Subject: Arm support vests for our tram depots

Good morning,

We run the city's tram depots. Our fitters stand in inspection pits for hours with their arms above their heads, and sick leave for shoulder trouble keeps rising. We want a wearable shoulder support: a vest with arm supports that carry part of the weight of arms and tool. We have no charging points in the pits, so it must work without power.

Each arm needs up to 54 N of lift at the upper arm, adjustable in strength and in the height at which it helps. It should follow the upper arm from hanging to 50° above level, and let the arms go forward, sideways and across the chest. A hanging arm must not be pushed up. Taking the vest off must not let an arm support fly up.

The vest may weigh 2.5 kg. One size must serve everybody: 150 mm of adjustment in back length without tools, and waists from 850 to 1050 mm over work clothes. The pits are narrow, so nothing on the spine may stand more than 80 mm off the wearer's back. On a hook the arm supports must stay folded. Brake dust and sweat are everyday; back pad, shoulder straps and belt must come off for washing. Our stores keep screws and bearings in metric catalogue sizes, so please use those.

We buy by public tender, about 100 vests a year, and aim at 5,000 euros each. We pay per vest delivered and cannot fund tooling in advance. We understand that you are a small precision workshop, with no moulds of your own and one person who sews.

Kind regards,
Depot Equipment Purchasing

**Design reasoning**

**What 54 N at the arm does to a vest**

1. **Load cases.** With the arms level and ahead, the cuffs sit about 350 mm in front of the spine. Two arms then tip the frame with 2 × 54 N × 0.35 m = 38 N m. One arm loads its shoulder linkage with 54 N × 0.26 m = 14 N m when it points sideways, and, when it reaches out diagonally, its cross tube at the spine with 54 N × 0.45 m = 24 N m. The second case is a lowered arm support that slips from the hand with its springs loaded.

2. **Where the load goes.** It runs from cuff to spring module, shoulder linkage, cross tube, spine and hip belt. The tipping moment becomes a pair of forces between back plate and hip pin, 382 mm apart at the middle setting: 38 / 0.382 = 99 N. A frame hung on the shoulder straps alone would load the shoulders that it should relieve.

**A lift that fades when the arm hangs**

3. **Springs, not motors.** Motors need cells and charging, which the pits lack. Three extension springs lie side by side in each module: 18 mm outside, 2.6 mm wire, 25 coils. Their rate is 81,500 × 2.6⁴ / (8 × 15.4³ × 25) = 5.1 N/mm each. One spring of the same diameter, total rate and stress would need about 43 coils of 3.7 mm wire, or 160 mm close-wound, against 65 mm for each of these. Three springs keep the module 25 mm thick.

4. **A guided linkage, not a plain crank.** A plain crank has its dead points 180° apart. With the lift set 15° or 30° lower, it would push a hanging arm up. Here a 15 mm crank pulls a triangle, two of whose pins run in curved grooves. The lift peaks at 11.2 N m, 48° from the first dead point, and is gone at 134°, so the hanging arm rests in every setting. The first link carries at least 11.2 / 0.015 = 750 N; I estimate 820 N at most, or 820 / (8 × 5) = 21 MPa in its lined bush.

5. **Steel where rollers press.** Each groove pin has two hardened 10 mm rollers, 4 mm long. I estimate 1000 MPa at their contact, too much for aluminium, so the inner groove walls get strips of hard spring steel.

6. **Height setting.** A pawl drops into one of three square notches, 15° apart, in a steel rotor. The tooth takes about 11.2 / 0.0188 = 600 N; over 3 × 6 mm that is 33 MPa in shear. A guard rim lets the lever free the rotor fully only with the arm raised, when the springs are short. A fourth, shallow notch latches the arm down for taking the vest off.

7. **Strength setting.** A thimble nut on an M6 stud moves the spring anchor 7.5 mm in six levels, with clicks. The thread holds itself.

**A shoulder whose centre moves**

8. **Crossed four-bar.** A single hinge has one fixed centre, while the wearer's shoulder joint moves as the arm swings. Two hinges in series turn far enough, but leave the module's place undefined. Links of 82 and 56 mm between pivots 45 and 42 mm apart turn the module by 185° while the long link swings 88°, with one freedom. Two magnets then hold it folded.

9. **Tilting loads.** Each of the four pivots has a needle thrust bearing, 19 mm across, because the arm's 14 N m tries to tip the links. The drop rod, 12 × 1.5 mm in 7075, sees 54 × 236 / 116 = 110 MPa, as the cuff's centre lies 236 mm from it.

**One spine for every back**

10. **Telescopic tubes.** A 21 mm tube slides in a 25 mm one, both with 1.2 mm walls. Seven holes at 30 mm give 180 mm, locked by a pin on a sprung sleeve. A steel key stops twisting and pulling out. At the saddle's screw holes the upper tube sees 38,000 / 395 = 96 MPa. A single central tube also keeps the frame close to the back.

11. **Aluminium, not carbon.** Carbon tubes would save only about 65 g and cost more to buy and drill. The price aim decides for 7075.

**To be made a hundred times a year, with a single mould**

12. **Processes, and what they ask**
- Milled 7075: fixed links, swing plates, links, arm shells and cradles. Pockets open to one or two faces, with radii for the cutter.
- Milled 6061: T-node and back plate, which are stiff enough in the cheaper alloy.
- Sawn tube: spine, cross tubes and drop rods, joined by adhesive, in most places with pins or rivets as well; the drop rods' lower ends are only pinned. Nothing is welded, so the tempered alloy keeps its strength.
- Laser-cut plate: base cheeks, triangles, anchors and first links, with reamed holes.
- Turned and hardened steel: the 10 mm rollers and the crank, link and groove pins of the spring linkage; these pins are hollow to save weight.
- Printed ABS and PETG: node cover, shoulder caps, collar, saddle, hip bracket and neck plate. Each has a flat face for the bed.
- Cut and sewn: foam, cloth and webbing, in flat blanks that one person can sew. The neck cushion is the exception: it is foamed, in a mould that can be printed because foaming needs little pressure.

13. **Bought parts.** Ball bearings 10 × 19 × 5, needle thrust bearings, lined bushes, dowels, magnets, ISO screws, buckles, zips and tape. The springs are wound outside; their maker must be given the 56 N initial tension and the 8.5 mm loops. There are no cables or hoses.

**Putting it together and keeping it going**

14. **Assembly**
- Set the T-node in its cover; bond and pin the fixed links into the cross tubes, and these into the node.
- Fit guide plug, key, sleeve and lock pin to the spine tubes; bond the spine into the node.
- Build each four-bar, choosing a shim per pivot for 0.03 mm of end play.
- Lay the linkage into one arm shell, hook on the springs at the lightest level, and close the lid on two dowels.
- Fit the cuffs and pin the modules to their rods; then fit belt and harness.

15. **Service**
- The back plate and belt stiffener lie in zipped pockets, so harness and belt come off for washing.
- The arm covers sit on peelable tape and give access to the lid screws.

**Check against the brief**

- 54 N per arm: missed in three of the cradle's four holes, to be tested in the innermost. I estimate that the moving part of a module weighs 0.5 kg, 160 mm from its pivot, and takes 0.5 × 9.81 × 0.16 = 0.8 N m of the 11.2 N m. The other 10.4 N m give 56 N at 187 mm before friction, but 53 N at 197 mm and 48 N at 217 mm, in the outermost hole. Stronger springs must bring at least 54 × 0.217 + 0.8 = 12.5 N m, plus friction; linkage, pawl and drop rod must then be recalculated.
- Adjustable: met, with three heights and six strengths. The strength range is narrow, about 9.0 to 11.2 N m.
- Hanging to 50° above level: met; the travel is 150°, up to 58° above level.
- Forward, sideways and across: met by the 185° turn; comfort to be tested.
- Hanging arm not pushed up: met by the linkage's geometry: even in the lowest setting the crank then stands 32 + 150 − 30 = 152° past its first dead point, and the lift is gone at 134°.
- No arm flying up at removal: missed as a safeguard. The stow notch prevents it, but nothing forces the wearer to use it, and there is no damper. I estimate 46 N m in the drop rod from a released arm, and more with the stronger springs; it yields near 500 MPa × 116 mm³ = 58 N m. To be tested. Each module needs a damper that slows the upward swing; its size has to be worked out. At the speed to which it holds a released arm it uses up the whole lift, so that speed must lie well above a working arm's, and quick lifting will still get less help.
- 2.5 kg: missed, at about 2.9 kg. The two spring modules make up over 1.2 kg. Carbon tubes would win back only 65 g, and the changes to the modules add more: would you accept a vest above 2.9 kg?
- 150 mm back adjustment without tools: met, 180 mm.
- Waist 850 to 1050 mm: met, about 760 to 1200 mm.
- 80 mm off the back: met at the node, 65 mm from the strap ends on the pad to the node cover's ridge. Not shown at the lock collar, below the pad: its back lies 21.5 + 35 = 57 mm behind the pad's face, so a hollow of the back deeper than 23 mm breaks the limit. We must measure that hollow on wearers and, if it is deeper, make collar or pad thinner.
- Folded on the hook: to be tested; it rests on the hold of two magnets a side.
- No power: met.
- Dust and sweat: to be tested. Only the ball bearings are sealed; the grooves and the needle thrust bearings are not, and their steel is bare. Seals and rust protection for both must be chosen before release.
- Washable harness and belt: met.
- Catalogue screws and bearings: met.
- 100 a year without tooling paid in advance: met for the tooling; the only mould is a printed one for the neck cushion. The number isn't shown: the hours of milling and sewing per vest have to be worked out.
- 5,000 euros: not costed; those hours, the material and the bought parts must be priced before we offer. Aluminium tubes, printed covers and laser-cut plates serve it.

The model that follows still has the weaker springs and no dampers. We won't release it for building until both are put right, the seals and rust protection are chosen, and you have accepted the weight that results.

design.py (build123d, millimetres) builds the pieces and their assembly, and ends with product, the parts list, where each made piece names the folder of its shop programs. Its other words: bodies: what moves as one, the first standing still; joins: how the copies of a body hold; joints: a tree, each at 0 in the pose drawn; after: joints that move first; holds_by: the pair that keeps a setting, or hand, or load; stops: copies that meet at the end of a range; loops: pins that close a linkage; couples: gears, screws, belts and cables; followers: pushed along until they touch; springs: their two ends; order: each copy with the way it comes from, and how far; show: about six seconds of the product at work; stands: false if it is held, hung or bolted down; mounted: what a wall, door or bench holds; slings: cloth or cord fast to two bodies; carries: the load of its use; yearly: how many are made in a year; spec: the ratings, loads, sizes and flows of such a product; tools: tool points with their payload. Part 1 of 4:

FILE: design.py
"""Passive shoulder-support vest exoskeleton: spring modules on crossed four-bar shoulders, a telescopic spine and a padded harness."""

import functools
import math

from build123d import *


# Frame. Heights count from the axis of the cross tubes, and +y is the wearer's front.
TOP = 747.1  # that axis above the floor
SPINE_D, SPINE_WALL, SLIDER_D, SLIDER_WALL = 25, 1.2, 21, 1.2
SPINE_TOP, SPINE_END = 3, -381
SLIDER_TOP, SLIDER_END = -232, -515
SADDLE_Z, SADDLE_PITCH, SADDLE_BACK, SADDLE_SCREW, POST_D, POST_TOP = -163, 32, 16, 4, 11, 11
SPINE_HOLES = [SADDLE_Z + k * SADDLE_PITCH / 2 for k in (3, 1, -1, -3)]
LOCK_Z, LOCK_PITCH, LOCK_HOLES, LOCK_D, LOCK_PUSH, LOCK_SEAT = -373, 30, 7, 5, 2.6, 13.3
SPINE_STOP = LOCK_PITCH * (LOCK_HOLES - 1) / 2 + 1.5
FORK_W, FORK_DEPTH = 4.8, SLIDER_TOP + SPINE_STOP - SPINE_HOLES[2] + SADDLE_SCREW / 2  # the lower tube passes the saddle's screws, and stops on one
KEY_Z, KEY_W, KEY_L, KEY_TIP, KEY_HEAD = -372.5, 4.8, 10, 9.1, (8, 14, 2.9)  # a steel key through both tubes' walls stops the lower one turning and leaving
PLUG_HEAD, PLUG_FOOT = 6, 4  # above the lower tube, and below its fork
PLUG_PIN_D, PLUG_PIN_L, PLUG_PIN_Z = 3, 6, -5  # a pin ties each half of the fork to a solid leg of the guide plug, which keeps it from twisting
COLLAR_TOP, SLEEVE_TOP, SLEEVE_END, COLLAR_END = -346, -354, -380, -387
COLLAR_W, COLLAR_R, COLLAR_CORE = 40, 13, 31
SWEEP = 12  # the cross tubes lean forward
CROSS_D, CROSS_WALL, CROSS_START, CROSS_END, BOSS_END, PLUG_CAP = 18, 1.2, 20, 123, 145, 4
SPIGOT_D, SPIGOT_L, SPIGOT_BORE, SPIGOT_PIN, SPIGOT_PIN_D = CROSS_D - 2 * CROSS_WALL - 0.15, 20, 11, 111, 3  # of the fixed link, in the cross tube
NODE_HALF, NODE_REACH, NODE_BOSS, NODE_END, NODE_PIN, NODE_PIN_D = 11, 46, 30, -40, 36, 4
COVER_REACH, COVER_END, RIDGE_Y, COVER_FRONT, COVER_WALL = 86, -55, -23, 18, 1.4
NECK_Y, NECK_R, NECK_HALF, NECK_T, NECK_TAB_W, NECK_TAB_T = 20.5, 150, 72, 4.5, 12, 2.5
NECK_SCREWS = [(0, y) for y in (-8, 0, 8)]
FOOT_D, FOOT_TOP, FOOT_END, FOOT_RIVETS = 24, -485, -563, (-494, -504)
FOOT_STEP, FOOT_TAPER = -516, (23, 21)
FOOT_BORE, FOOT_FLOOR, FOOT_DRAIN = 19, -553.5, 12
HIP_Z, HIP_TILT, HIP_BACK, HIP_PIN_D = -545, 28, 4, 5  # it tilts forward and back from upright
HIP_BASE_T, HIP_TOP, HIP_END, HIP_HALF, HIP_GAP, HIP_RIB, BELT_DROP = 3.2, 36, -26, 27, 14.3, 11.4, 6
HIP_SCREWS = [(x, z) for x in (11.2, -11.2) for z in (23, -17)]

# Shoulder four-bar, in plan on the right side, folded
FRONT_PIVOT, REAR_PIVOT, ROD_AT = (172, 170), (174, 125), (165, 38)
LONG_LINK, SHORT_LINK, PLATE_PIVOTS = 82, 56, 42
LONG_FOLDED, LONG_SWING, WORN = -83, 88, 52  # the plate turns about 185 degrees in that swing; worn, the arm points ahead
DECK_T, LINK_T, SHORT_T, LINK_GAP, LINK_R = 7, 6.5, 7.5, 0.5, 11.5
BEAM_H, BEAM_BLEND = 12, 6.5
BEAM_HOLE_AT, BEAM_HOLE_PITCH, BEAM_HOLE_D, BEAM_HOLE_WAY = (-51, -107), 16, 5, -16.5  # three holes across the beam
PIVOT_D, PIVOT_BUSH, PIVOT_HEAD, THRUST_D, THRUST_T = 6, 8, 15, 19, 4  # needle thrust bearing AXK 0619
PIVOT_SEAT, PIVOT_PLAY, SHIM_T, WASHER_T, STOP_D = 4.5, 0.03, 0.5, 1.5, 6  # the shim under each pin is chosen to leave that play
PIVOT_FILLET, WASHER_BORE, BUSH_MOUTH = 1, 8, 1.5  # every lift bends the pins' heads, which have a fillet; the washer's bore and the bush's rolled mouth clear it
PLATE_UNDER, PLATE_RS, NOSE_W, DECK_POCKET = -9, (13, 17, 16), 12, 5
SKIRT_T, SKIRT_END = 2, -30  # the plate's skirt ends square at that angle round the short link's pivot, clear of the opened link
CAP_TOP, CAP_WALL, LINK_ROOM = 19, 1.5, DECK_T + LINK_GAP + LINK_T + 0.6
HEAD_SCREWS, PLATE_SCREWS = [(-18, -52), (-12, -24)], [(6, 24), (22, 34)]
NOSE_SCREW = (-9.5, -PLATE_RS[0], -1)
ROD_D, ROD_WALL, ROD_PIN_Z, ROD_FLANGE_T = 12, 1.5, -4, 3
MAGNET_D, MAGNET_T, FOLD_GAP = 8, 4, 0.4

# Base of a module: x outward from the main pivot, y up, z along the pivot
FOLD, DROP, ROD_OFFSET = -15, 120, 42
BASE_R, BASE_TOP, LUG_W, LUG_H, CHEEK_GAP, CHEEK_T = 30, 33, 17, 11, 9.4, 1.52
CHEEK_SEAT, WEB_BACK, WEB_FACE, BRIDGE = -35, -33.6, -31.2, (-10.5, -4)  # a slit between rod and web, bridged low down
BASE_SCREWS = [(-31, -25), (-21, -26), (-31.5, 29.5)]
REST_PAD_X, REST_PAD = -30, (10, 9, 1)  # the hanging arm meets it
STOP_AT, STOP_FACE, STOP_TIP, STOP_PINS, STOP_PIN_D = 100, 3.5, 37.5, [(-11.8, 24.4), (-12.1, 31.5)], 2.5  # the base's horn, which the raised arm meets
PAWL_AT, PAWL_T, PAWL_BOSS_T, PAWL_PIN_D, PAWL_HUB, PAWL_BACK, PAWL_REST = (-24, 22), 6, 9, 4, 4, -27, -28.3
PAWL_SPRING_Y, PAWL_SPRING_SEAT = 8, 1.2
TOOTH_AT, TOOTH_TIP, TOOTH_W, PEG_R, PEG_END = 190, 17.2, 3, 19.9, 9.2  # the pawl's tooth runs on through one cheek as a peg
ROTOR_T, CREST_R, LAND_R, NOTCH_W, SETTING_STEP, STOW_RISE = 9.2, 20.4, 21.8, 3.2, 15, 1.7
ROTOR_SLOT, SLOT_FLOOR, SLOT_TILT = 5.2, 7.7, -5  # for the first link; its floor lies so far behind the crank pin
THUMB_LEAD, THUMB_R = 12, 30  # the rotor's thumb tab, which the raised arm covers
JOURNAL_D, SHOULDER_D, BEARING_D, BEARING_T = 10, 12, 19, 5  # flanged ball bearing F6800
PRESS = 0.02  # the seat of a pressed pin or bearing is so much under its size
BEARING_SEAT = BEARING_D - PRESS
STOP_HOLES = (STOP_PIN_D + 0.2, STOP_PIN_D + PRESS)  # the outer pin locates the stop block and takes the blow; the inner one only keeps it from turning
SMALL_SPRING_D, SMALL_SPRING_WIRE, SMALL_SPRING_FITTED, SMALL_SPRING_FREE = 3.8, 0.4, 6.8, 10

# Spring module: x along the arm from the main pivot, y toward its upper edge
RAISED, ELEVATION, LIFT = 58, 150, 54  # degrees, degrees, newtons at each cradle at the peak
MODULE_HALF, SKIN_T, SHELL_T, TRUSS_T, SHELL_WALL, HUB_R = 12.5, 1, 1.2, 2.1, 1.5, 25
SHELL_HALF = MODULE_HALF - SKIN_T
EDGE_LOW, EDGE_HIGH, RAIL_START, WALL_START, KNEE = -32, 30, 32.2, 27, 88
RIM_END, RIM_POINT, RIM_TAPER = 226, -29.4, 245  # the rim narrows toward the cradle's rail
RIM_CORNERS = [(260, EDGE_LOW, 15), (269, 30, 16), (147, 50, 14)]
SKIN_CORNERS = [(254, -HUB_R, 8), (262, 25, 10), (145, 43.5, 10)]
# From the crank's dead centre the lift rises to 11.2 N m at 48 degrees and is gone at 134, so the hanging arm is drawn down in every notch
CRANK, CRANK_AT, FIRST_LINK, TRIANGLE_SIDES, YOKE = 15, 90, 49, (37, 38, 24), 43
GROOVES = [((49, 12), 19, -144, -36), ((98, -41), 40, 85, 140.5)]  # centre, radius, from, to
TRACK_T, TRACK_BACK, GROOVE_WALL = 0.91, 2.2, 1.5  # the rollers bear only on the inner walls, which have a steel track
LINK_PIN_D, LINK_BUSH_D, LINK_BUSH_L, LINK_EYE, PIN_END_D, FIRST_LINK_T, STRAP_STEEL, TRIANGLE_T = 8, 10, 5, 7.2, 6, 4.76, 3.04, 1.9
ROLLER_D, ROLLER_BUSH_D, ROLLER_PIN_D, ROLLER_L, GROOVE_RIM, GROOVE_FLOOR = 10, 7, 5, 4, 6.5, 10.7  # the rims pass over the base
YOKE_PIN, YOKE_ROLLER_D, YOKE_ARC = (33, 10), 6, ((121, 6), 65, 144)  # an arc slot near the pin's own path keeps the yoke off the walls
YOKE_SLOT, YOKE_RIM_FROM = YOKE_ROLLER_D + 0.1, 115  # from that angle on the springs press the rollers sideways, and rims deepen the slot
BUFFER_FROM, BUFFER_H, BUFFER_L, BUFFER_W = BASE_R + 0.6, 8, 18, 20  # it can give 9 mm, or 15 degrees
GUARD_R, RECESS_R, GUARD_TOP, GUARD_FOOT = PEG_R + 0.25, 23.7, 18, 8  # the guard frees the pawl only so many degrees from the ends of the arm's swing
RIM_TEETH, TOOTH_R = [(238, -26.5), (106, 32.2)], 2.5
SPRING_D, SPRING_WIRE, SPRING_COILS, SPRING_PITCH = 18, 2.6, 25, 18.5  # 5.1 N/mm
SPRING_FREE, SPRING_TENSION = 85.6, 56  # from wire centre to wire centre of the loops, and the newtons wound in; at the top level each pulls 130 to 250 N
SPRING_LOOP, HOOK_HOLE = 8.5, 4  # the end coils are coned down to loops of that mean diameter, which lie in countersunk holes
ANCHOR_AT, ANCHOR_TILT, ANCHOR_HOOKS, ANCHOR_SWING, ANCHOR_PIN_D, GUIDE_PINS, GUIDE_D = (245, 2), -10, -7, 6, 4, (-2, 9.5), 3
LEVELS, LEVEL_STEP, STUD_D, STUD_PITCH = 6, 1.5, 6, 1
LEVEL_TRAVEL = (LEVELS - 1) * LEVEL_STEP
TIP_WALL, THIMBLE_FROM, THIMBLE_TO, THIMBLE_BORE, THIMBLE_FLANGE = (8.5, 13), 5, 19.7, 9.525, 12
THIMBLE_PLAY = 0.6  # inside the tip wall; the springs seat the flange on its outside
CLICK_AT, CLICK_R, CLICK_D, CLICK_DEPTH = 6.5, 5.5, 1.3, 0.8  # a ball plunger drops into two dimples of the thimble: three clicks a level
PLUNGER_D, PLUNGER_L, PLUNGER_BALL, PLUNGER_STROKE = 3, 7, 1.5, 0.4
DRIVER_SLOT = 1.2
STUD_END = THIMBLE_TO - DRIVER_SLOT
CRADLE_AT, CRADLE_PITCH, CRADLE_HOLES, CRADLE_TILT, CRADLE_PIN_D = (185, -28.6), 10, 4, 10, 4
BAR_Y, BAR_H, BAR_T, BOSS_T, TONGUE_T, PRONG_X, PRONG_W, PRONG_H, PRONG_SEAT = -18, 9, 8, 14, 11, 43, 8, 4.5, 1.5
BAR_EYE = (-11.5, 8.5)  # place, diameter
CRADLE_NECK_D, CRADLE_NECK_W, CRADLE_SCREW_L = 3.2, 3.15, 5  # a set screw in the tongue, reached from below, bears in this neck of the pin
CUFF_Z, CUFF_Y, CUFF_SCREW_PITCH, CUFF_NUT_W, CUFF_NUT_T = 64, -22, 14, 6.5, 1.52
HUB_CAP_R, HUB_CAP_T, HUB_PEGS = 21, 2.5, [(-4, 14), (-4, -14)]

# Soft parts; the weave of the mesh and the stitching are left off
# A path is a list of (length, degrees turned to the left); rows are (place along it, one edge, the other edge).
WEB_W, WIDE_WEB, WEB_T, MESH_T, FACING_T, LOOP_R, LOOP_TURN = 25, 38, 1, 1, 0.5, 3, 195
PAD_Y, PAD_T, PAD_ROUND, PANEL_T, PLATE_T = 20, 15, 6.5, 3, 1.4
PAD_CORNERS = [(46, -238, 38), (114, -104, 22), (104, -76, 20), (70, -54, 12), (34, -94, 40)]
VENT_D, PAD_VENTS = 16, [(12, -216), (36, -204), (54, -182), (58, -158), (58, -134), (80, -130), (36, -122), (12, -113), (66, -108), (91, -106), (74, -85)]  # round the back plate
PANEL_CORNERS = [(46, -208, 26), (102, -110, 14), (96, -82, 14), (70, -66, 8), (36, -103, 46)]
BELT_T, BINDING_W, LINING_T, ZIP_W, BELT_ZIP, PAD_ZIP = 6, 5, 0.3, 6, 205, -125
STIFFENER_T, STIFFENER_ROWS, STIFFENER_HOLES = 1.21, [(0, -37, 54), (34, -36, 54), (75, -33, 20)], [(49, -14, 20), (48, 14, 16)]
BELT_VENT_PITCH = 26
BELT_VENTS = [90 + k * BELT_VENT_PITCH for k in range(4)]
BELT_PATH = [(62, 0), (117, 32), (20, 0), (110, 104), (128, 0), (46, 44)]
BELT_ROWS = [(0, -42, 62), (90, -37, 66), (150, -25, 73), (215, -14, 60), (260, -18, 46), (320, -36, 26), (385, -54, 6)]
WAIST_SAG, TAB_AT, TAB_LAP = [(345, -22), (400, -32), (483, -58)], 140, 22
SHOULDER_T, SHOULDER_W, SHOULDER_Z, SHOULDER_BOUND = 6, 56, -88, 25
SHOULDER_PATH = [(14, 0), (85, 90), (27, 0), (119, 90), (104, 0)]
SHOULDER_LINE = [(0, 78), (45, 100), (95, 120), (140, 125), (240, 125), (349, 125)]  # along the strap, and out from the spine
CHEST_Z = -135
CUFF_T, CUFF_SHELL_T, CUFF_SHELL_END, CUFF_STRAP_X, CUFF_STRAP_FROM, TAPE_T = 6, 1.5, 85, 32, 85, 0.6
CUFF_PATH = [(12, 0), (60, 90), (52, 0), (22, 33), (16, 0)]
CUFF_ROWS = [(0, -60, 54), (50, -58, 54), (100, -18, 56), (162, 6, 56)]
CUFF_VENT_D, CUFF_VENTS = 13, [(s, z) for s in (22, 42, 62) for z in (-22, 0, 22)]
CUSHION_ROWS = [(0, 42, 15, 34, 54), (35, 47, 16, 35, 58), (70, 61, 19, 36, 64), (100, 77, 21, 34, 52), (122, 90, 21, 28, 34), (133, 97, 21, 18, 22), (137, 100, 21, 8, 9)]  # x, y, z, depth, height
CUSHION_CORE_D, CUSHION_CORES = 16, [22 * k for k in range(-4, 5)]
CUSHION_SEAM, END_BAND, CORD_D, CORD_IN, CORD_OUT = 21, 103, 2.5, 22, 82
# width, thickness, length, length of the socket, slot, bar, wall, mouth, slots in the socket
BUCKLES = {WEB_W: (31, 8, 49, 31, 3.5, 3.2, 1.4, 6, 1), WIDE_WEB: (43.5, 8.5, 71, 49, 4, 4, 1.5, 7.5, 2)}
BUCKLE_BAR_T = 3.2
LEAD_IN = 0.4  # chamfer at the mouth of a socket or seat
ON_FLOOR = (Align.CENTER, Align.CENTER, Align.MIN)
HANGING = (Align.CENTER, Align.CENTER, Align.MAX)


def polar(radius, angle, centre=(0, 0)):
    return centre[0] + radius * math.cos(math.radians(angle)), centre[1] + radius * math.sin(math.radians(angle))


def bearing(a, b):
    return math.degrees(math.atan2(b[1] - a[1], b[0] - a[0]))


def meet(a, from_a, b, from_b, side):
    """The point at those distances from a and b, left (1) or right (-1) of the way from a to b."""
    span = math.dist(a, b)
    return polar(from_a, bearing(a, b) + side * math.degrees(math.acos((from_a**2 + span**2 - from_b**2) / (2 * from_a * span))), a)


def seen_from(origin, point):
    return point[0] - origin[0], point[1] - origin[1]


def on_tube(along, ahead=0):
    return polar(ahead, SWEEP + 90, polar(along, SWEEP))


def at_tip(along, across):
    return polar(across, ANCHOR_TILT + 90, polar(along, ANCHOR_TILT, ANCHOR_AT))


def at_stop(along, across, turned=0):
    return polar(across, STOP_AT - turned + 90, polar(along, STOP_AT - turned))


def in_notch(radius, across, angle=TOOTH_AT):
    return polar(across, angle + 90, polar(radius, angle))


LONG_END = polar(LONG_LINK, LONG_FOLDED, FRONT_PIVOT)
SHORT_END = meet(REAR_PIVOT, SHORT_LINK, LONG_END, PLATE_PIVOTS, 1)
PLATE_CIRCLES = [(*seen_from(ROD_AT, p), r) for p, r in zip((ROD_AT, SHORT_END, LONG_END), PLATE_RS)]
LONG_OPEN = polar(LONG_LINK, LONG_FOLDED + LONG_SWING, FRONT_PIVOT)
PLATE_TURN = (bearing(meet(REAR_PIVOT, SHORT_LINK, LONG_OPEN, PLATE_PIVOTS, 1), LONG_OPEN) - bearing(SHORT_END, LONG_END)) % 360
LONG_ON_PLATE = LONG_FOLDED + LONG_SWING + 180 - PLATE_TURN  # where the long link lies on the plate when it is open
SWING_STOP = polar(LINK_R + STOP_D / 2, LONG_ON_PLATE - 90, polar(23, LONG_ON_PLATE, seen_from(ROD_AT, LONG_END)))
PLUG_FACE = seen_from(ROD_AT, on_tube(BOSS_END + PLUG_CAP + FOLD_GAP))
HIP_FLOOR = FOOT_D / 2 / math.cos(math.radians(HIP_BACK)) + HIP_TOP * math.tan(math.radians(HIP_BACK))
HIP_MIDDLE = (HIP_TOP + HIP_END) / 2
BEAM_HOLES = [polar(k * BEAM_HOLE_PITCH, BEAM_HOLE_WAY + 90, BEAM_HOLE_AT) for k in range(3)]
CRANK_PIN = polar(CRANK, CRANK_AT - RAISED)
PIN_1 = meet(CRANK_PIN, FIRST_LINK, *GROOVES[0][:2], -1)
PIN_2 = meet(PIN_1, TRIANGLE_SIDES[0], *GROOVES[1][:2], 1)
PIN_3 = meet(PIN_1, TRIANGLE_SIDES[1], PIN_2, TRIANGLE_SIDES[2], 1)
PULL = bearing(PIN_3, ANCHOR_AT)
HOOK_SEAT = (HOOK_HOLE - SPRING_WIRE) / 2  # a loop's wire is drawn so far off the middle of its hole
SPRING_FITTED = math.dist(PIN_3, ANCHOR_AT) - YOKE + ANCHOR_HOOKS - 2 * HOOK_SEAT
TRIANGLE_PINS = [(0, 0), (TRIANGLE_SIDES[0], 0), meet((0, 0), TRIANGLE_SIDES[1], (TRIANGLE_SIDES[0], 0), TRIANGLE_SIDES[2], 1)]
YOKE_GUIDE = polar(YOKE_PIN[1], PULL + 90, polar(YOKE_PIN[0], PULL, PIN_3))
YOKE_GROOVE = (YOKE_ARC[0], math.dist(YOKE_ARC[0], YOKE_GUIDE), *YOKE_ARC[1:])
SPRING_LINES = [-SPRING_PITCH, 0, SPRING_PITCH]
CASE_SCREWS = [(41, -20), (44.5, 15.5), (106, -20), at_tip(7.5, -18.5), at_tip(7.5, 18)]
CASE_PINS, CASE_PIN_D = [(39.4, 12.6), at_tip(10.5, 12.5)], 2.5  # dowels line up the shell and its lid
CASE_SLOT_PLAY, CASE_SLOT_DEPTH = 0.2, 5  # the lid takes the far dowel in a slot that points at the near one, with that play each way and a clearance hole behind it
CASE_SLOT = [polar(k * CASE_SLOT_PLAY, bearing(*CASE_PINS), CASE_PINS[1]) for k in (-1, 1)]
CRADLE_PLACES = [(CRADLE_AT[0] + k * CRADLE_PITCH, CRADLE_AT[1]) for k in range(CRADLE_HOLES)]


# Outlines
def belt(circles, grow=0):
    """The face inside a belt laid anticlockwise round (x, y, r) circles; it leaves those with a negative r outside."""
    circles = [(x, y, r + grow) for x, y, r in circles]
    pairs = list(zip(circles, circles[1:] + circles[:1]))
    ways = [bearing(a, b) + math.degrees(math.asin(max(-1, min(1, round((a[2] - b[2]) / math.dist(a[:2], b[:2]), 12))))) for a, b in pairs]
    edges = []
    for k, (a, b) in enumerate(pairs):
        turn = (ways[k] - ways[k - 1]) % 360 - 360 * (a[2] < 0)
        if a[2]:
            edges.append(Edge.make_three_point_arc(*(polar(a[2], ways[k - 1] - 90 + f * turn, a) for f in (0, 0.5, 1))))
        start, end = polar(a[2], ways[k] - 90, a), polar(b[2], ways[k] - 90, b)
        if math.dist(start, end) > 1e-4:
            edges.append(Edge.make_line(start, end))
    return Face(Wire(edges))


def corners(points):
    """The circles that round an anticlockwise polygon of (x, y, radius) corners."""
    circles = []
    for before, (x, y, r), after in zip(points[-1:] + points, points, points[1:] + points[:1]):
        way = bearing(before, (x, y))
        turn = (bearing((x, y), after) - way + 180) % 360 - 180
        r = math.copysign(r, turn)
        circles.append((*polar(r / math.cos(math.radians(turn / 2)), way + turn / 2 + 90, (x, y)), r))
    return circles


def rounded(points, grow=0):
    return belt(corners(points), grow)


def both_sides(half):
    return half + [(-x, *rest) for x, *rest in reversed(half)]


def slab(face, low, high, mode=Mode.ADD, plane=Plane.XY):
    """Extrudes an outline between two heights."""
    return extrude(plane.offset(low) * face, high - low, dir=plane.z_dir, mode=mode)


def bore(at, along, d, depth, point=False):
    """A hole from a point; a drilled blind one ends in the drill's point."""
    with Locations(Plane(at, z_dir=along)):
        Cylinder(d / 2, depth, align=ON_FLOOR, mode=Mode.SUBTRACT)
        if point:
            with Locations((0, 0, depth)):
                Cone(d / 2, 0, 0.3 * d, align=ON_FLOOR, mode=Mode.SUBTRACT)


def lead_in(at, along, d):
    with Locations(Plane(at, z_dir=along)):
        Cone(d / 2 + LEAD_IN, d / 2 - LEAD_IN, 2 * LEAD_IN, align=ON_FLOOR, mode=Mode.SUBTRACT)


def turned(profile):
    """Revolves a list of (radius, z) about z."""
    return revolve(Face(Wire.make_polygon([(r, 0, z) for r, z in profile])), Axis.Z)


def ring(inside, outside, low, high):
    return turned([(inside / 2, low), (outside / 2, low), (outside / 2, high), (inside / 2, high)])


def hexagon_socket(top, across, depth):
    slab(rounded([(*polar(across / math.sqrt(3), a), 0) for a in range(0, 360, 60)]), top - depth, top, Mode.SUBTRACT)


def station(path, s, offset=0):
    """Where a path is after s, offset to its left: x, y, heading, and the length of that offset line. It is mirrored for a negative s."""
    here, heading, run, left = (0, 0), 0, 0, abs(s)
    for length, turn in path + [(1000, 0)]:
        step = min(left, length)
        turn *= step / length
        chord = 2 * step / math.radians(turn) * math.sin(math.radians(turn / 2)) if turn else step
        here, heading, run, left = polar(chord, heading + turn / 2, here), heading + turn, run + step - offset * math.radians(turn), left - step
    x, y = polar(offset, heading + 90, here)
    return (x, y, heading, run) if s >= 0 else (-x, y, -heading, -run)


def between(rows, s, column):
    """A smooth curve through one column of rows."""
    k = max(0, min(len(rows) - 2, sum(r[0] <= s for r in rows) - 1))
    rates = [(b[column] - a[column]) / (b[0] - a[0]) for a, b in zip(rows, rows[1:])]
    slopes = [rates[0], *(2 * p * q / (p + q) if p * q > 0 else 0 for p, q in zip(rates, rates[1:])), rates[-1]]
    h = rows[k + 1][0] - rows[k][0]
    t = (s - rows[k][0]) / h
    return (1 + 2 * t) * (1 - t) ** 2 * rows[k][column] + t * (1 - t) ** 2 * h * slopes[k] + t * t * (3 - 2 * t) * rows[k + 1][column] + t * t * (t - 1) * h * slopes[k + 1]


def mirrored_rows(rows):
    return [(-s, *rest) for s, *rest in reversed(rows[1:])] + rows


def band(path, rows, span, offset, thick, inset=0, corner=0, flat=False):
    """Cloth or foam that follows a path in plan, with its width along z; flat gives its blank."""
    knots = [sum(length for length, _ in path[: k + 1]) for k in range(len(path))]
    stops = sorted({*span, span[0] + corner, span[1] - corner, *(s for k in knots for s in (k, -k) if span[0] < s < span[1])})

    def section(s):
        near = max(0, corner - min(s - span[0], span[1] - s))
        shy = inset + corner - math.sqrt(corner**2 - near**2 * 0.9)
        low, high = between(rows, s, 1) + shy, between(rows, s, 2) - shy
        ends = [(station(path, s, offset)[3], o) if flat else station(path, s, o)[:2] for o in (offset - thick / 2, offset + thick / 2)]
        return Wire.make_polygon([(*ends[0], low), (*ends[1], low), (*ends[1], high), (*ends[0], high)])

    pieces = []
    for a, b in zip(stops, stops[1:]):
        sections = [section(a + (b - a) * (1 - math.cos(math.pi * k / 8)) / 2) for k in range(9)]
        if len({round(z, 3) for w in sections for z in (w.bounding_box().min.Z, w.bounding_box().max.Z)}) > 2:
            pieces.append(Solid.make_loft(sections))
            continue
        (xa, ya, ha, _), hb = station(path, a), station(path, b)[2]
        if flat or abs(hb - ha) < 1e-6:
            pieces.append(Solid.make_loft([sections[0], sections[-1]], ruled=True))
        else:
            centre = polar((b - a) / math.radians(hb - ha), ha + 90, (xa, ya))
            pieces.append(Solid.revolve(Face(sections[0]), abs(hb - ha), Axis((*centre, 0), (0, 0, hb - ha))))
    return pieces[0].fuse(*pieces[1:]) if pieces[1:] else pieces[0]


def arc(turn, radius):
    return abs(math.radians(turn)) * radius, turn


def length_of(path):
    return sum(length for length, _ in path)


def webbing(path, width=WEB_W, middle=0, span=None, offset=0):
    return dict(path=path, rows=[(s, middle - width / 2, middle + width / 2) for s in (0, 1)], span=span or (0, length_of(path)), offset=offset, thick=WEB_T)


# Frame
def node_outline(grow=0):
    blend = math.sqrt((NODE_BOSS / 2 + 9) ** 2 - (NODE_HALF + 9) ** 2)
    arm = [(*on_tube(blend, -NODE_HALF - 9), -9), (*on_tube(NODE_REACH - 2, 2 - NODE_HALF), 2), (*on_tube(NODE_REACH - 2, NODE_HALF - 2), 2), (*on_tube(blend, NODE_HALF + 9), -9)]
    boss = [(0, 0, NODE_BOSS / 2)]
    return belt(boss + arm + boss + both_sides(arm)[4:], grow)


def make_t_node():
    with BuildPart() as node:
        slab(node_outline(), -NODE_HALF, NODE_HALF)
        with Locations((0, 0, NODE_END)):
            Cylinder(NODE_BOSS / 2 - 1, -NODE_END - NODE_HALF, align=ON_FLOOR)
        bore((0, 0, NODE_END), (0, 0, 1), SPINE_D + 0.1, SPINE_TOP - NODE_END)
        lead_in((0, 0, NODE_END), (0, 0, 1), SPINE_D + 0.1)
        for side in (1, -1):
            x, y = on_tube(NODE_REACH)
            bore((side * x, y, 0), (-side * x, -y, 0), CROSS_D + 0.1, NODE_REACH - CROSS_START + 1, point=True)
            lead_in((side * x, y, 0), (-side * x, -y, 0), CROSS_D + 0.1)
            with Locations((side * on_tube(NODE_PIN)[0], on_tube(NODE_PIN)[1])):
                Hole((NODE_PIN_D - PRESS) / 2)
        with Locations((0, 0, NODE_HALF)):
            Box(NECK_TAB_W + 0.4, 2 * NODE_BOSS, NECK_TAB_T, align=HANGING, mode=Mode.SUBTRACT)
        for x, y in NECK_SCREWS:
            bore((x, y, NODE_HALF), (0, 0, -1), 3, NODE_HALF - SPINE_TOP)
    return node.part


def node_cover_body(wall=0):
    """The faceted outside of the cover, or its inside behind a wall."""
    rear, front = on_tube(COVER_REACH, -NODE_HALF - 0.5), on_tube(COVER_REACH, NODE_HALF + 2)
    top_view = [(0, RIDGE_Y, 0), *both_sides([(*rear, 0), (*front, 0), (22, COVER_FRONT, 0)])]
    side_view = both_sides([(16, COVER_END, 0), (17, NODE_END - 5, 0), (57, -14.5, 0), (COVER_REACH + 4, -NODE_HALF, 0), (COVER_REACH + 4, NODE_HALF, 0)])

    def on_back(x, z, sunk=0):
        return Vector(x, RIDGE_Y + (rear[1] - RIDGE_Y) * abs(x) / rear[0] + sunk, z)

    with BuildPart(mode=Mode.PRIVATE) as body:
        top_view, side_view = (Face(rounded(view).outer_wire().offset_2d(-wall, Kind.INTERSECTION)) if wall else rounded(view) for view in (top_view, side_view))
        slab(top_view, COVER_END, NODE_HALF)
        slab(side_view, -40, 40, Mode.INTERSECT, Plane.XZ)
        for k in (1, -1):
            for a, b, c in ((on_back(0, NODE_HALF), on_back(k * rear[0], NODE_HALF), on_back(0, COVER_END, 3)),
                            (on_back(k * 46, NODE_HALF), on_back(k * rear[0], NODE_HALF, 6), on_back(k * rear[0], 3))):
                normal = (b - a).cross(c - a)
                split(bisect_by=Plane(a, z_dir=normal * math.copysign(1, normal.Y)).offset(wall))
    return body.part


def make_node_cover():
    with BuildPart() as cover:
        add(node_cover_body())
        add(node_cover_body(COVER_WALL), mode=Mode.SUBTRACT)
        slab(node_outline(0.3), -NODE_HALF - 0.3, NODE_HALF, Mode.SUBTRACT)
        bore((0, 0, COVER_END), (0, 0, 1), SPINE_D + 0.5, -COVER_END)
        for side in (1, -1):
            x, y = on_tube(COVER_REACH)
            bore((side * x, y, 0), (-side * x, -y, 0), CROSS_D + 0.5, COVER_REACH - NODE_PIN)
        with Locations((0, COVER_FRONT, NODE_HALF)):
            Box(NECK_TAB_W + 0.6, 12, 2 * NODE_HALF + 0.3, align=HANGING, mode=Mode.SUBTRACT)
    return cover.part


def make_neck_plate():
    with BuildPart() as plate:
        with BuildSketch(Plane.XZ):
            RectangleRounded(2 * NECK_HALF, 2 * NODE_HALF, 7)
        extrude(amount=-60)
        with BuildPart(mode=Mode.INTERSECT):
            with Locations((0, NECK_Y + NECK_R)):
                Cylinder(NECK_R, 100)
                Cylinder(NECK_R - NECK_T, 100, mode=Mode.SUBTRACT)
        tab = NECK_TAB_W / 2
        slab(rounded([(-tab, -13, 3), (tab, -13, 3), (tab, NECK_Y + 1.5, 0), (-tab, NECK_Y + 1.5, 0)]), NODE_HALF - NECK_TAB_T, NODE_HALF)
        key = [(tab, NODE_BOSS / 2 + 0.3, 0), (tab, COVER_FRONT + 0.3, 0), (2.5 * tab, COVER_FRONT + 0.3, 0), (2.5 * tab, NECK_Y + 2, 0)]  # takes the twist off the tab
        slab(rounded(both_sides(key)), -NODE_HALF, NODE_HALF)
        for x, y in NECK_SCREWS:
            with Locations((x, y, NODE_HALF)):
                CounterSinkHole(1.7, 3.36, counter_sink_angle=90)
    return plate.part


def make_upper_spine():
    with BuildPart() as tube:
        ring(SPINE_D - 2 * SPINE_WALL, SPINE_D, SPINE_END, SPINE_TOP)
        for z in SPINE_HOLES:
            bore((0, -SPINE_D, z), (0, 1, 0), SADDLE_SCREW + 0.2, 2 * SPINE_D)
        bore((0, 0, LOCK_Z), (0, 1, 0), LOCK_D + 0.2, SPINE_D)
        slab(keyway(grow=0.03), -SPINE_D, 0, Mode.SUBTRACT, Plane.YZ)
    return tube.part


def keyway(travel=0, grow=0):
    return belt([(0, KEY_Z + k * (travel + (KEY_L - KEY_W) / 2), KEY_W / 2) for k in (-1, 1)], grow)


def key_head(grow=0):
    return rounded(both_sides([(KEY_HEAD[0] / 2, KEY_Z + k * KEY_HEAD[1] / 2, 1) for k in (-1, 1)]), grow)


def make_spine_key():  # its head lies in the collar's core, under the sleeve
    with BuildPart() as key:
        slab(key_head(), -SPINE_D / 2 - KEY_HEAD[2], -SPINE_D / 2, plane=Plane.YZ)
        slab(keyway(), -SPINE_D / 2, -KEY_TIP, plane=Plane.YZ)
    return key.part


def make_lower_spine():
    with BuildPart() as tube:
        ring(SLIDER_D - 2 * SLIDER_WALL, SLIDER_D, SLIDER_END, SLIDER_TOP)
        with BuildSketch(Plane.XZ):  # the lock's holes
            with Locations((0, LOCK_Z)):
                with GridLocations(0, LOCK_PITCH, 1, LOCK_HOLES):
                    Circle(LOCK_D / 2 + 0.1)
        extrude(amount=-SLIDER_D, mode=Mode.SUBTRACT)
        slab(keyway(SPINE_STOP - 0.08, 0.08), -SLIDER_D, 0, Mode.SUBTRACT, Plane.YZ)
        with BuildSketch(Plane.XZ):
            with Locations((0, SLIDER_TOP)):
                SlotOverall(2 * FORK_DEPTH, FORK_W, rotation=90)
        extrude(amount=SLIDER_D, both=True, mode=Mode.SUBTRACT)
        for z in FOOT_RIVETS:
            bore((0, 0, z), (0, -1, 0), 3.1, SLIDER_D)
        bore((-SLIDER_D, 0, SLIDER_TOP + PLUG_PIN_Z), (1, 0, 0), PLUG_PIN_D - PRESS, 2 * SLIDER_D)
    return tube.part


PLUG_R, GUIDE_R, PLUG_END = SLIDER_D / 2 - SLIDER_WALL - 0.1, SPINE_D / 2 - SPINE_WALL - 0.15, -FORK_DEPTH - PLUG_FOOT
GUIDE_PLUG = [(0, PLUG_END), (PLUG_R - 1, PLUG_END), (PLUG_R, PLUG_END + 4), (PLUG_R, 0), (GUIDE_R, 0), (GUIDE_R, PLUG_HEAD - 0.8), (GUIDE_R - 0.8, PLUG_HEAD), (0, PLUG_HEAD)]


def make_guide_plug():
    with BuildPart() as plug:
        turned(GUIDE_PLUG)
        with Locations((0, 0, PLUG_HEAD)):
            Box(FORK_W, SPINE_D, FORK_DEPTH + PLUG_HEAD, align=HANGING, mode=Mode.SUBTRACT)
        for k in (1, -1):
            bore((k * SLIDER_D / 2, 0, PLUG_PIN_Z), (-k, 0, 0), PLUG_PIN_D, PLUG_PIN_L, point=True)
    return plug.part


def collar_outline(grow=0):
    half = COLLAR_W / 2
    return rounded([(half, -half - 1.5, COLLAR_R), (half, half, COLLAR_R), (-half, half, COLLAR_R), (-half, -half - 1.5, COLLAR_R)], grow)


def make_collar():
    with BuildPart() as collar:
        slab(collar_outline(-0.5), SLEEVE_TOP + 0.3, COLLAR_TOP)
        chamfer(collar.edges().group_by(Axis.Z)[-1], 3.5)
        Hole(SPINE_D / 2 + 0.1, depth=-COLLAR_END)
    return collar.part


def make_collar_foot():
    with BuildPart() as foot:
        slab(collar_outline(-0.5), COLLAR_END, SLEEVE_END - 0.3)
        chamfer(foot.edges().group_by(Axis.Z)[0], 3.5)
        with BuildSketch(Plane.XY.offset(SLEEVE_END - 0.3)):  # the core is bonded on the upper tube and guides the sleeve
            RectangleRounded(COLLAR_CORE, COLLAR_CORE, 12)
        extrude(amount=SLEEVE_TOP - SLEEVE_END + 0.6)
        bore((0, 0, SPINE_END), (0, 0, 1), SPINE_D + 0.2, 30)
        bore((0, 0, COLLAR_END), (0, 0, 1), SLIDER_D + 0.4, 10)
        slab(key_head(0.25), -COLLAR_W, 0, Mode.SUBTRACT, Plane.YZ)
        bore((0, 0, LOCK_Z), (0, 1, 0), LOCK_D + 0.6, COLLAR_W)
        bore((0, -LOCK_SEAT, LOCK_Z), (0, -1, 0), SMALL_SPRING_D + 0.6, COLLAR_W)
    return foot.part


def make_lock_sleeve():
    core = COLLAR_CORE / 2
    with BuildPart() as sleeve:
        slab(collar_outline(), SLEEVE_END, SLEEVE_TOP)
        slab(rounded(both_sides([(core, -core - LOCK_PUSH, 12), (core, core, 12)]), 0.25), SLEEVE_END, SLEEVE_TOP, Mode.SUBTRACT)
        bore((0, 0, LOCK_Z), (0, 1, 0), LOCK_D + 0.1, COLLAR_W)
        slab(belt([(0, z, SMALL_SPRING_D / 2 + 0.4) for z in (COLLAR_END, LOCK_Z)]), 0, LOCK_SEAT + SMALL_SPRING_FITTED, Mode.SUBTRACT, Plane.XZ)  # the spring's way in
    return sleeve.part


LOCK_PIN = [(0, 8.4), (LOCK_D / 2 - 0.4, 8.4), (LOCK_D / 2, 8.8), (LOCK_D / 2, COLLAR_W / 2), (4.5, COLLAR_W / 2), (4.5, 20.9), (4.1, 21.3), (0, 21.3)]


def make_lock_pin():
    with BuildPart() as pin:
        turned(LOCK_PIN)
    return pin.part


def make_lock_spring():
    with BuildPart() as spring:
        ring(SMALL_SPRING_D - 2 * SMALL_SPRING_WIRE, SMALL_SPRING_D, 0, SMALL_SPRING_FITTED)
    return spring.part


def make_saddle():
    with BuildPart() as saddle:
        with BuildSketch(Plane.XZ.offset(SADDLE_BACK)):
            RectangleRounded(16, SADDLE_PITCH + 12, 3)
            with GridLocations(0, SADDLE_PITCH, 1, 2):
                Circle(SADDLE_SCREW / 2 + 0.2, mode=Mode.SUBTRACT)
        extrude(amount=-SADDLE_BACK)
        chamfer(saddle.faces().sort_by(Axis.Y)[0].outer_wire().edges(), 1)
        Cylinder(SPINE_D / 2, 100, mode=Mode.SUBTRACT)
        split(bisect_by=Plane.XZ.offset(10.5))
    return saddle.part


def make_back_plate(hollowed=True):  # it lies loose in the pad's zipped pocket, with its two posts through the panel
    posts = [(0, k * SADDLE_PITCH / 2, POST_D / 2) for k in (-1, 1)]
    waist = [(POST_D / 2 + 0.5, k * (SADDLE_PITCH / 2 - POST_D + 3.5), -4) for k in (-1, 1)]
    with BuildPart() as plate:
        slab(rounded(both_sides([(12, -38, 4), (41, -18, 4), (41, 18, 4), (12, 38, 4)])), -PAD_Y, PLATE_T - PAD_Y, plane=Plane.XZ)
        slab(belt([posts[0], *waist, posts[1], *both_sides(waist)[2:]]), -PAD_Y, -POST_TOP, plane=Plane.XZ)
        if hollowed:
            Cylinder(SPINE_D / 2, 100, mode=Mode.SUBTRACT)
        for _, z, _ in posts:
            bore((0, PAD_Y, z), (0, -1, 0), SADDLE_SCREW, PAD_Y)
    return plate.part


FOOT_SOCKET = [(FOOT_DRAIN / 2, FOOT_END), (FOOT_TAPER[1] / 2 - 0.5, FOOT_END), (FOOT_TAPER[1] / 2, FOOT_END + 0.5), (FOOT_TAPER[0] / 2, FOOT_STEP - 1), (FOOT_D / 2, FOOT_STEP),
               (FOOT_D / 2, FOOT_TOP - 0.4), (FOOT_D / 2 - 0.4, FOOT_TOP), (SLIDER_D / 2 + 0.35, FOOT_TOP), (SLIDER_D / 2 + 0.05, FOOT_TOP - 0.3), (SLIDER_D / 2 + 0.05, SLIDER_END), (FOOT_BORE / 2, SLIDER_END),
               (FOOT_BORE / 2, FOOT_FLOOR), (FOOT_DRAIN / 2, FOOT_FLOOR - 0.3 * (FOOT_BORE - FOOT_DRAIN))]
HIP_TILTED = Pos(0, 0, HIP_Z) * Rot(-HIP_TILT, 0, 0)


def make_foot_socket():
    with BuildPart() as socket:
        turned(FOOT_SOCKET)
        split(bisect_by=Plane(HIP_TILTED * Pos(0, HIP_FLOOR, 0) * Rot(90, 0, 0)))  # the tilted bracket lies flat on this face
        bore((-FOOT_D, 0, HIP_Z), (1, 0, 0), HIP_PIN_D - PRESS, 2 * FOOT_D)
        for z in FOOT_RIVETS:
            bore((0, 0, z), (0, -1, 0), 3.1, FOOT_D)
    return socket.part

def make_hip_bracket():
    middle, high, floor = HIP_MIDDLE, HIP_TOP - HIP_END, Plane.XZ.offset(-HIP_FLOOR)
    with BuildPart() as bracket:
        for level in (-HIP_BASE_T, 0):
            with BuildSketch(floor.offset(level)):
                with Locations((0, middle)):
                    RectangleRounded(2 * HIP_HALF, high, 5)
        with BuildSketch(Plane.XZ.offset(7)):
            with Locations((0, middle)):
                RectangleRounded(2 * HIP_HALF - 4, high - 6, 4)
        with BuildSketch(Plane.XZ.offset(11)):
            with Locations((0, middle)):
                RectangleRounded(2 * HIP_HALF - 12, high - 14, 2)
        loft(ruled=True)
        with Locations((0, HIP_FLOOR - 20, 0)):
            Box(2 * HIP_GAP, 40, 200, mode=Mode.SUBTRACT)
        for k in (1, -1):  # ribs carry the pin up to the socket, and the cheeks are hollow above and below it
            slab(belt([(0, 0, 4.5), (HIP_FLOOR, -4.5, 0), (HIP_FLOOR, 4.5, 0)]), *sorted((k * HIP_RIB, k * HIP_GAP)), plane=Plane.YZ)
            inner, outer = sorted((k * (HIP_GAP + 2), k * (HIP_HALF - 4)))
            for low, high in ((HIP_END + 5, -5), (5, HIP_TOP - 5)):
                slab(rounded([(inner, low, 2), (outer, low, 2), (outer, high, 2), (inner, high, 2)]), -HIP_BASE_T, HIP_FLOOR + 6, Mode.SUBTRACT, floor)
        slab(belt([(0, z, 6) for z in (5, HIP_TOP - 12)]), -HIP_BASE_T, 0, Mode.SUBTRACT, floor)
        bore((-HIP_HALF, 0, 0), (1, 0, 0), HIP_PIN_D + 0.3, 2 * HIP_HALF)
        for x, z in HIP_SCREWS:
            bore((x, HIP_FLOOR, z), (0, 1, 0), 3.4, HIP_BASE_T)
    return bracket.part


def make_cross_tube():
    with BuildPart() as tube:
        ring(CROSS_D - 2 * CROSS_WALL, CROSS_D, CROSS_START, CROSS_END)
        for along, d in ((NODE_PIN, NODE_PIN_D), (SPIGOT_PIN, SPIGOT_PIN_D)):
            bore((-CROSS_D, 0, along), (1, 0, 0), d, 2 * CROSS_D)
    return tube.part


END_PLUG = [(0, -3), (SPIGOT_BORE / 2 - 0.45, -3), (SPIGOT_BORE / 2 - 0.05, -2.6), (SPIGOT_BORE / 2 - 0.05, 0), (CROSS_D / 2, 0), (CROSS_D / 2, PLUG_CAP - 0.8), (CROSS_D / 2 - 0.8, PLUG_CAP),
            (MAGNET_D / 2 + 0.05, PLUG_CAP), (MAGNET_D / 2 + 0.05, PLUG_CAP - MAGNET_T - 0.1), (0, PLUG_CAP - MAGNET_T - 0.1)]


def make_end_plug():
    with BuildPart() as plug:
        turned(END_PLUG)
    return plug.part


# Shoulders
def by_tube(along, ahead=0):
    return seen_from(FRONT_PIVOT, on_tube(along, ahead))


HEAD_CIRCLES = [(*seen_from(FRONT_PIVOT, REAR_PIVOT), 14), (0, 0, 16)]
TUBE_END = Plane((*by_tube(CROSS_END), 0), (*polar(1, SWEEP + 90), 0), (*polar(1, SWEEP), 0))  # x ahead, y up
BLENDS = [(math.sqrt((CROSS_D / 2 + BEAM_BLEND) ** 2 - z**2), z, -BEAM_BLEND) for z in (DECK_T - BEAM_H - BEAM_BLEND, DECK_T + BEAM_BLEND)]


def for_side(shape, side):
    return shape if side > 0 else mirror(shape, Plane.YZ)


def pivot_seats(below, above):
    """Each pivot pin stands in a bore of the deck, and a countersunk screw from the far face draws it onto the bore's floor."""
    for (x, y, _), face, inward in ((below, 0, 1), (above, DECK_T, -1)):
        bore((x, y, face), (0, 0, inward), PIVOT_D, PIVOT_SEAT)
        lead_in((x, y, face), (0, 0, inward), PIVOT_D)
        with Locations(Plane((x, y, DECK_T - face), z_dir=(0, 0, inward))):
            CounterSinkHole(1.6, 3.36, DECK_T, counter_sink_angle=90)


def fixed_link_outline():
    r = CROSS_D / 2
    boss = [(*by_tube(CROSS_END, r + 5), 0), (*by_tube(CROSS_END, -r - 1), 0), (*by_tube(BOSS_END, -r - 1), 0), (*by_tube(BOSS_END, r + 1.5), 0)]
    return belt([*boss, (-26, -118.5, -12), (-14.2, -68.5, -9), *HEAD_CIRCLES])


def make_fixed_link(side=1):
    under = DECK_T - BEAM_H
    with BuildPart() as link:
        slab(fixed_link_outline(), -CROSS_D, CROSS_D)
        slab(belt([(0, 0, CROSS_D / 2), BLENDS[0], (200, under, 0), (200, DECK_T, 0), BLENDS[1]]), -1, 150, Mode.INTERSECT, TUBE_END)
        with BuildSketch(TUBE_END):
            Circle(SPIGOT_D / 2)
        spigot = extrude(amount=-SPIGOT_L)
        chamfer(spigot.faces().sort_by(Axis(TUBE_END.origin, TUBE_END.z_dir))[0].edges(), LEAD_IN)
        bore((*by_tube(BOSS_END), 0), -TUBE_END.z_dir, SPIGOT_BORE, BOSS_END - CROSS_END + SPIGOT_L)
        bore((*by_tube(SPIGOT_PIN), -CROSS_D), (0, 0, 1), SPIGOT_PIN_D - PRESS, 2 * CROSS_D)
        for x, y in BEAM_HOLES:
            bore((x, y, DECK_T - BEAM_H / 2), (*polar(1, BEAM_HOLE_WAY), 0), BEAM_HOLE_D, 21)
        # The beam runs on at full depth past the waist and beside the rear pivot; the pocket keeps well off that way
        slab(rounded([(-10.3, -75, 0), (30, -75, 0), (30, 30, 0), (-40, 30, 0), (-40, -5, 0), (-10.3, -43, 10)]), under, 0, Mode.SUBTRACT)
        slab(belt([(-11, -27.5, 5), (6.5, -28, 5), (6.5, -11, 5), (0, 0, -7), (-7, -11, 5)]), 0, DECK_POCKET, Mode.SUBTRACT)
        slab(groove((0, 0), 10.3, 45, 135, 3.5), 0, DECK_POCKET, Mode.SUBTRACT)
        pivot_seats(*HEAD_CIRCLES)
        bore((*HEAD_SCREWS[0], under), (0, 0, 1), 6.5, DECK_POCKET - under)
        with Locations(*HEAD_SCREWS):
            Hole(1.6, depth=BEAM_H)
    return for_side(link.part, side)


def make_fixed_link_left():
    return make_fixed_link(-1)


def plate_outline():
    """The swing plate in plan, with the nose that carries its magnet."""
    rod, short, long = PLATE_CIRCLES
    middle = polar(1, SWEEP, PLUG_FACE)
    nose = [(*polar(aside, SWEEP + 90, middle), 1) for aside in (NOSE_W / 2 - 1, (1 - rod[2] - middle[1]) / math.cos(math.radians(SWEEP)))]
    return belt([short, long, (*polar(NOSE_W / 2 + 4, SWEEP + 90, polar(3.5, SWEEP, PLUG_FACE)), -4), *nose, rod])


def make_swing_plate(side=1):
    _, (sx, sy, sr), (lx, ly, _) = PLATE_CIRCLES
    with BuildPart() as plate:
        slab(plate_outline(), PLATE_UNDER, DECK_T)
        # room for the short link behind a skirt, and lightening pockets
        boss = [(0, 0, -10.5), (13.9, 2.6, 3.5)]
        skirt = [(sx, sy, sr - SKIRT_T), (*polar(sr - SKIRT_T + 0.5, SKIRT_END, (sx, sy)), -0.5), (*polar(sr + 10, SKIRT_END, (sx, sy)), 0)]
        slab(belt([(-20, 12, 4), *boss, *skirt, (sx + 30, sy + 18, 4), (-20, sy + 30, 4)]), PLATE_UNDER, 0, Mode.SUBTRACT)
        slab(rounded([(-5, 16, 5), (8, 12, 5), (17, 6, 4), (35, 22, 4), (27, 41, 4), (3.5, 44, 4)]), 0, DECK_POCKET, Mode.SUBTRACT)
        slab(rounded([(27, 46, 3.5), (46, 43, 3.5), (47, 71, 3.5), (23, 65.5, 3.5)]), 0, DECK_POCKET, Mode.SUBTRACT)
        slab(groove((sx, sy), 10.5, -50, 100, 3.5), DECK_T - DECK_POCKET, DECK_T, Mode.SUBTRACT)
        with Locations((0, 0)):
            Hole(ROD_D / 2 + 0.05, depth=-PLATE_UNDER)
        lead_in((0, 0, PLATE_UNDER), (0, 0, 1), ROD_D + 0.1)
        pivot_seats(*PLATE_CIRCLES[1:])
        with Locations(*PLATE_SCREWS):
            Hole(1.6, depth=DECK_T)
        with Locations(SWING_STOP):
            Hole((STOP_D - PRESS) / 2, depth=DECK_T)
        bore((*polar(-16, FOLD + 90), ROD_PIN_Z), (*polar(1, FOLD + 90), 0), 3 - PRESS, 32)
        bore((*PLUG_FACE, 0), (*polar(1, SWEEP), 0), MAGNET_D + 0.1, MAGNET_T + 0.1, point=True)
        bore(NOSE_SCREW, (0, 1, 0), 3.3, 8.5, point=True)
        bore(NOSE_SCREW, (0, 1, 0), 4, 7.2)
    return for_side(plate.part, side)


def make_swing_plate_left():
    return make_swing_plate(-1)


def link_eyes(length, thick):
    for x in (0, length):
        bore((x, 0, 0), (0, 0, 1), PIVOT_BUSH, thick)
        lead_in((x, 0, thick), (0, 0, -1), PIVOT_BUSH)
        bore((x, 0, 0), (0, 0, 1), THRUST_D + 0.4, THRUST_T - LINK_GAP)


def make_long_link():
    middle = LONG_LINK / 2
    with BuildPart() as link:
        slab(belt([(0, 0, LINK_R), (LONG_LINK, 0, LINK_R)]), 0, LINK_T)
        for points in ([(middle - 22, -8), (middle + 22, -8), (middle, 7)], [(13, -8), (middle - 4, 8), (13, 8)], [(LONG_LINK - 13, -8), (LONG_LINK - 13, 8), (middle + 4, 8)]):
            slab(rounded([(*p, 2.5) for p in points]), 0, LINK_T, Mode.SUBTRACT)
        link_eyes(LONG_LINK, LINK_T)
    return link.part


def make_short_link(side=1):
    middle = SHORT_LINK / 2
    with BuildPart() as link:
        slab(belt([(0, 0, LINK_R), (middle, -36, -30), (SHORT_LINK, 0, LINK_R), (middle, 9, 8)]), 0, SHORT_T)
        slab(rounded([(middle - 19, -2, 2.5), (middle + 19, -2, 2.5), (middle, 14, 3.5)]), 0, SHORT_T, Mode.SUBTRACT)
        link_eyes(SHORT_LINK, SHORT_T)
    return mirror(link.part, Plane.XZ) if side > 0 else link.part


def make_short_link_left():
    return make_short_link(-1)


def pivot_profile(stack, head):
    foot, grip = SHIM_T - PIVOT_SEAT, LINK_GAP + stack + PIVOT_PLAY
    return [(1.5, foot), (2.69, foot), (2.99, foot + 0.3), (2.99, grip), (PIVOT_HEAD / 2, grip), (PIVOT_HEAD / 2, grip + head - 0.5), (PIVOT_HEAD / 2 - 0.5, grip + head),
            (1.25, grip + head), (1.25, foot + 6.5), (1.5, foot + 6.5)]


PIVOT_PIN, SHORT_PIN = pivot_profile(LINK_T + 1, 2), pivot_profile(SHORT_T + WASHER_T, 2.5)  # over a bush's flange, and over a thrust washer


def make_pivot_pin(profile=PIVOT_PIN):
    grip, top = profile[3][1], profile[6][1]
    with BuildPart() as pin:
        turned(profile)
        fillet(pin.edges().filter_by(GeomType.CIRCLE).filter_by_position(Axis.Z, grip - 0.1, grip + 0.1).sort_by(SortBy.RADIUS)[0], PIVOT_FILLET)
        hexagon_socket(top, 3, 2)
        bore((0, 0, top), (0, 0, -1), 3, 3, point=True)
    return pin.part


def make_short_link_pin():
    return make_pivot_pin(SHORT_PIN)


def cap_bosses(places):
    for x, y in places:
        with Locations((x, y, DECK_T)):
            Cylinder(3, CAP_TOP - DECK_T - CAP_WALL, align=ON_FLOOR)
        bore((x, y, DECK_T), (0, 0, 1), 2.3, 8.5)


def make_head_cap(side=1):
    outline = [(-27.5, -60, 4), *HEAD_CIRCLES]
    with BuildPart() as cap:
        slab(belt(outline), DECK_T, CAP_TOP)
        chamfer(cap.edges().group_by(Axis.Z)[-1], 1.5)
        slab(belt(outline, -CAP_WALL - 0.3), DECK_T, CAP_TOP - CAP_WALL, Mode.SUBTRACT)
        sweep_room = [(*polar(90, LONG_FOLDED), LINK_R + 0.6), (*polar(90, LONG_FOLDED + LONG_SWING), LINK_R + 0.6), (0, 0, LINK_R + 0.6)]
        slab(belt(sweep_room), DECK_T, LINK_ROOM, Mode.SUBTRACT)
        cap_bosses(HEAD_SCREWS)
    return for_side(cap.part, side)


def make_head_cap_left():
    return make_head_cap(-1)


def make_plate_cap(side=1):
    pivot = PLATE_CIRCLES[2][:2]

    def roof(drop):  # it falls toward the drop rod
        profile = rounded([(-20, 0, 0), (90, 0, 0), (90, CAP_TOP - drop, 0), (24, CAP_TOP - drop, 60), (-20, DECK_T + 3.5 - drop, 0)])
        slab(profile, -40, 90, Mode.INTERSECT, Plane.YZ)

    with BuildPart() as cap:
        slab(belt(PLATE_CIRCLES), DECK_T, CAP_TOP)
        roof(0)
        chamfer([e for e in cap.edges() if e.bounding_box().min.Z > DECK_T + 1 and abs(e.tangent_at(0.5).X) < 0.99999], 1.5)
        with BuildPart(mode=Mode.SUBTRACT):
            slab(belt(PLATE_CIRCLES, -2 * CAP_WALL), DECK_T, CAP_TOP)
            roof(CAP_WALL)
            first, second = PLATE_SCREWS
            for end in (polar(30, 180, first), polar(70, bearing(first, second), first)):  # a rib through the bosses
                slab(belt([(*first, 0.7), (*end, 0.7)]), LINK_ROOM, CAP_TOP, Mode.SUBTRACT)
        sweep_room = [(*pivot, LINK_R + 0.6), (*polar(110, LONG_ON_PLATE, pivot), LINK_R + 0.6), (*polar(110, LONG_FOLDED + 180, pivot), LINK_R + 0.6)]
        slab(belt(sweep_room), DECK_T, LINK_ROOM, Mode.SUBTRACT)
        cap_bosses(PLATE_SCREWS)
    return for_side(cap.part, side)


def make_plate_cap_left():
    return make_plate_cap(-1)


ROD_END = -DROP - BASE_R
ROD_PINS = (ROD_PIN_Z, ROD_END + LUG_H / 2)


def make_drop_rod():
    with BuildPart() as rod:
        ring(ROD_D - 2 * ROD_WALL, ROD_D, ROD_END, DECK_T)
        for z in ROD_PINS:
            bore((0, -ROD_D, z), (0, 1, 0), 3, 2 * ROD_D)
    return rod.part


ROD_FLANGE = [(ROD_D / 2 + 0.05, -ROD_FLANGE_T), (8.3, -ROD_FLANGE_T), (9, 0.7 - ROD_FLANGE_T), (9, 0), (ROD_D / 2 + 0.05, 0)]


def make_rod_flange():
    with BuildPart() as flange:
        turned(ROD_FLANGE)
    return flange.part


# Bases
def make_lug_block():
    back, upper, lower, bridge = -ROD_OFFSET - LUG_W / 2, BASE_TOP - LUG_H, LUG_H - BASE_R, ROD_D / 2 + 0.1 - ROD_OFFSET
    with BuildPart() as block:
        side_view = [(back, -BASE_R, 0), (-17, -BASE_R, 1), (-17, -23, 2), (WEB_FACE, -18, 5), (WEB_FACE, 23.5, 2.5), (PAWL_REST, 27, 2), (PAWL_REST, BASE_TOP, 2), (back, BASE_TOP, 0),
                     (back, upper, 0), (WEB_BACK, upper, 2.5), (WEB_BACK, BRIDGE[1], 2.3), (bridge, BRIDGE[1], 0), (bridge, BRIDGE[0], 0), (WEB_BACK, BRIDGE[0], 2.3), (WEB_BACK, lower, 2.5), (back, lower, 0)]
        slab(rounded(side_view), -LUG_W / 2, LUG_W / 2)
        chamfer([e for e in block.edges().group_by(Axis.X)[0] if abs(e.tangent_at(0).Y) > 0.9], 3.5)
        seat = [(CHEEK_SEAT, -40, 0), (0, -40, 0), (0, 40, 0), (CHEEK_SEAT, 40, 0), (CHEEK_SEAT, 5, 0), (back, 5, 0), (back, -15, 0), (CHEEK_SEAT, -15, 0)]
        for k in (1, -1):  # seats of the cheeks
            slab(rounded(seat), *sorted((k * CHEEK_GAP / 2, k * LUG_W)), Mode.SUBTRACT)
        bore((-ROD_OFFSET, -BASE_R, 0), (0, 1, 0), ROD_D + 0.1, BASE_R + BASE_TOP)
        lead_in((-ROD_OFFSET, BASE_TOP, 0), (0, -1, 0), ROD_D + 0.1)
        with Locations(*BASE_SCREWS):
            Hole(1.5)
        with Locations((-ROD_OFFSET, LUG_H / 2 - BASE_R)):
            Hole((3 - PRESS) / 2)
        bore((WEB_FACE, PAWL_SPRING_Y, 0), (-1, 0, 0), SMALL_SPRING_D + 0.4, PAWL_SPRING_SEAT)
    return block.part


HORN = [(*at_stop(STOP_TIP - 1, STOP_FACE + 1), 1), (-13, 33, 2.2)]  # the corners of its tip
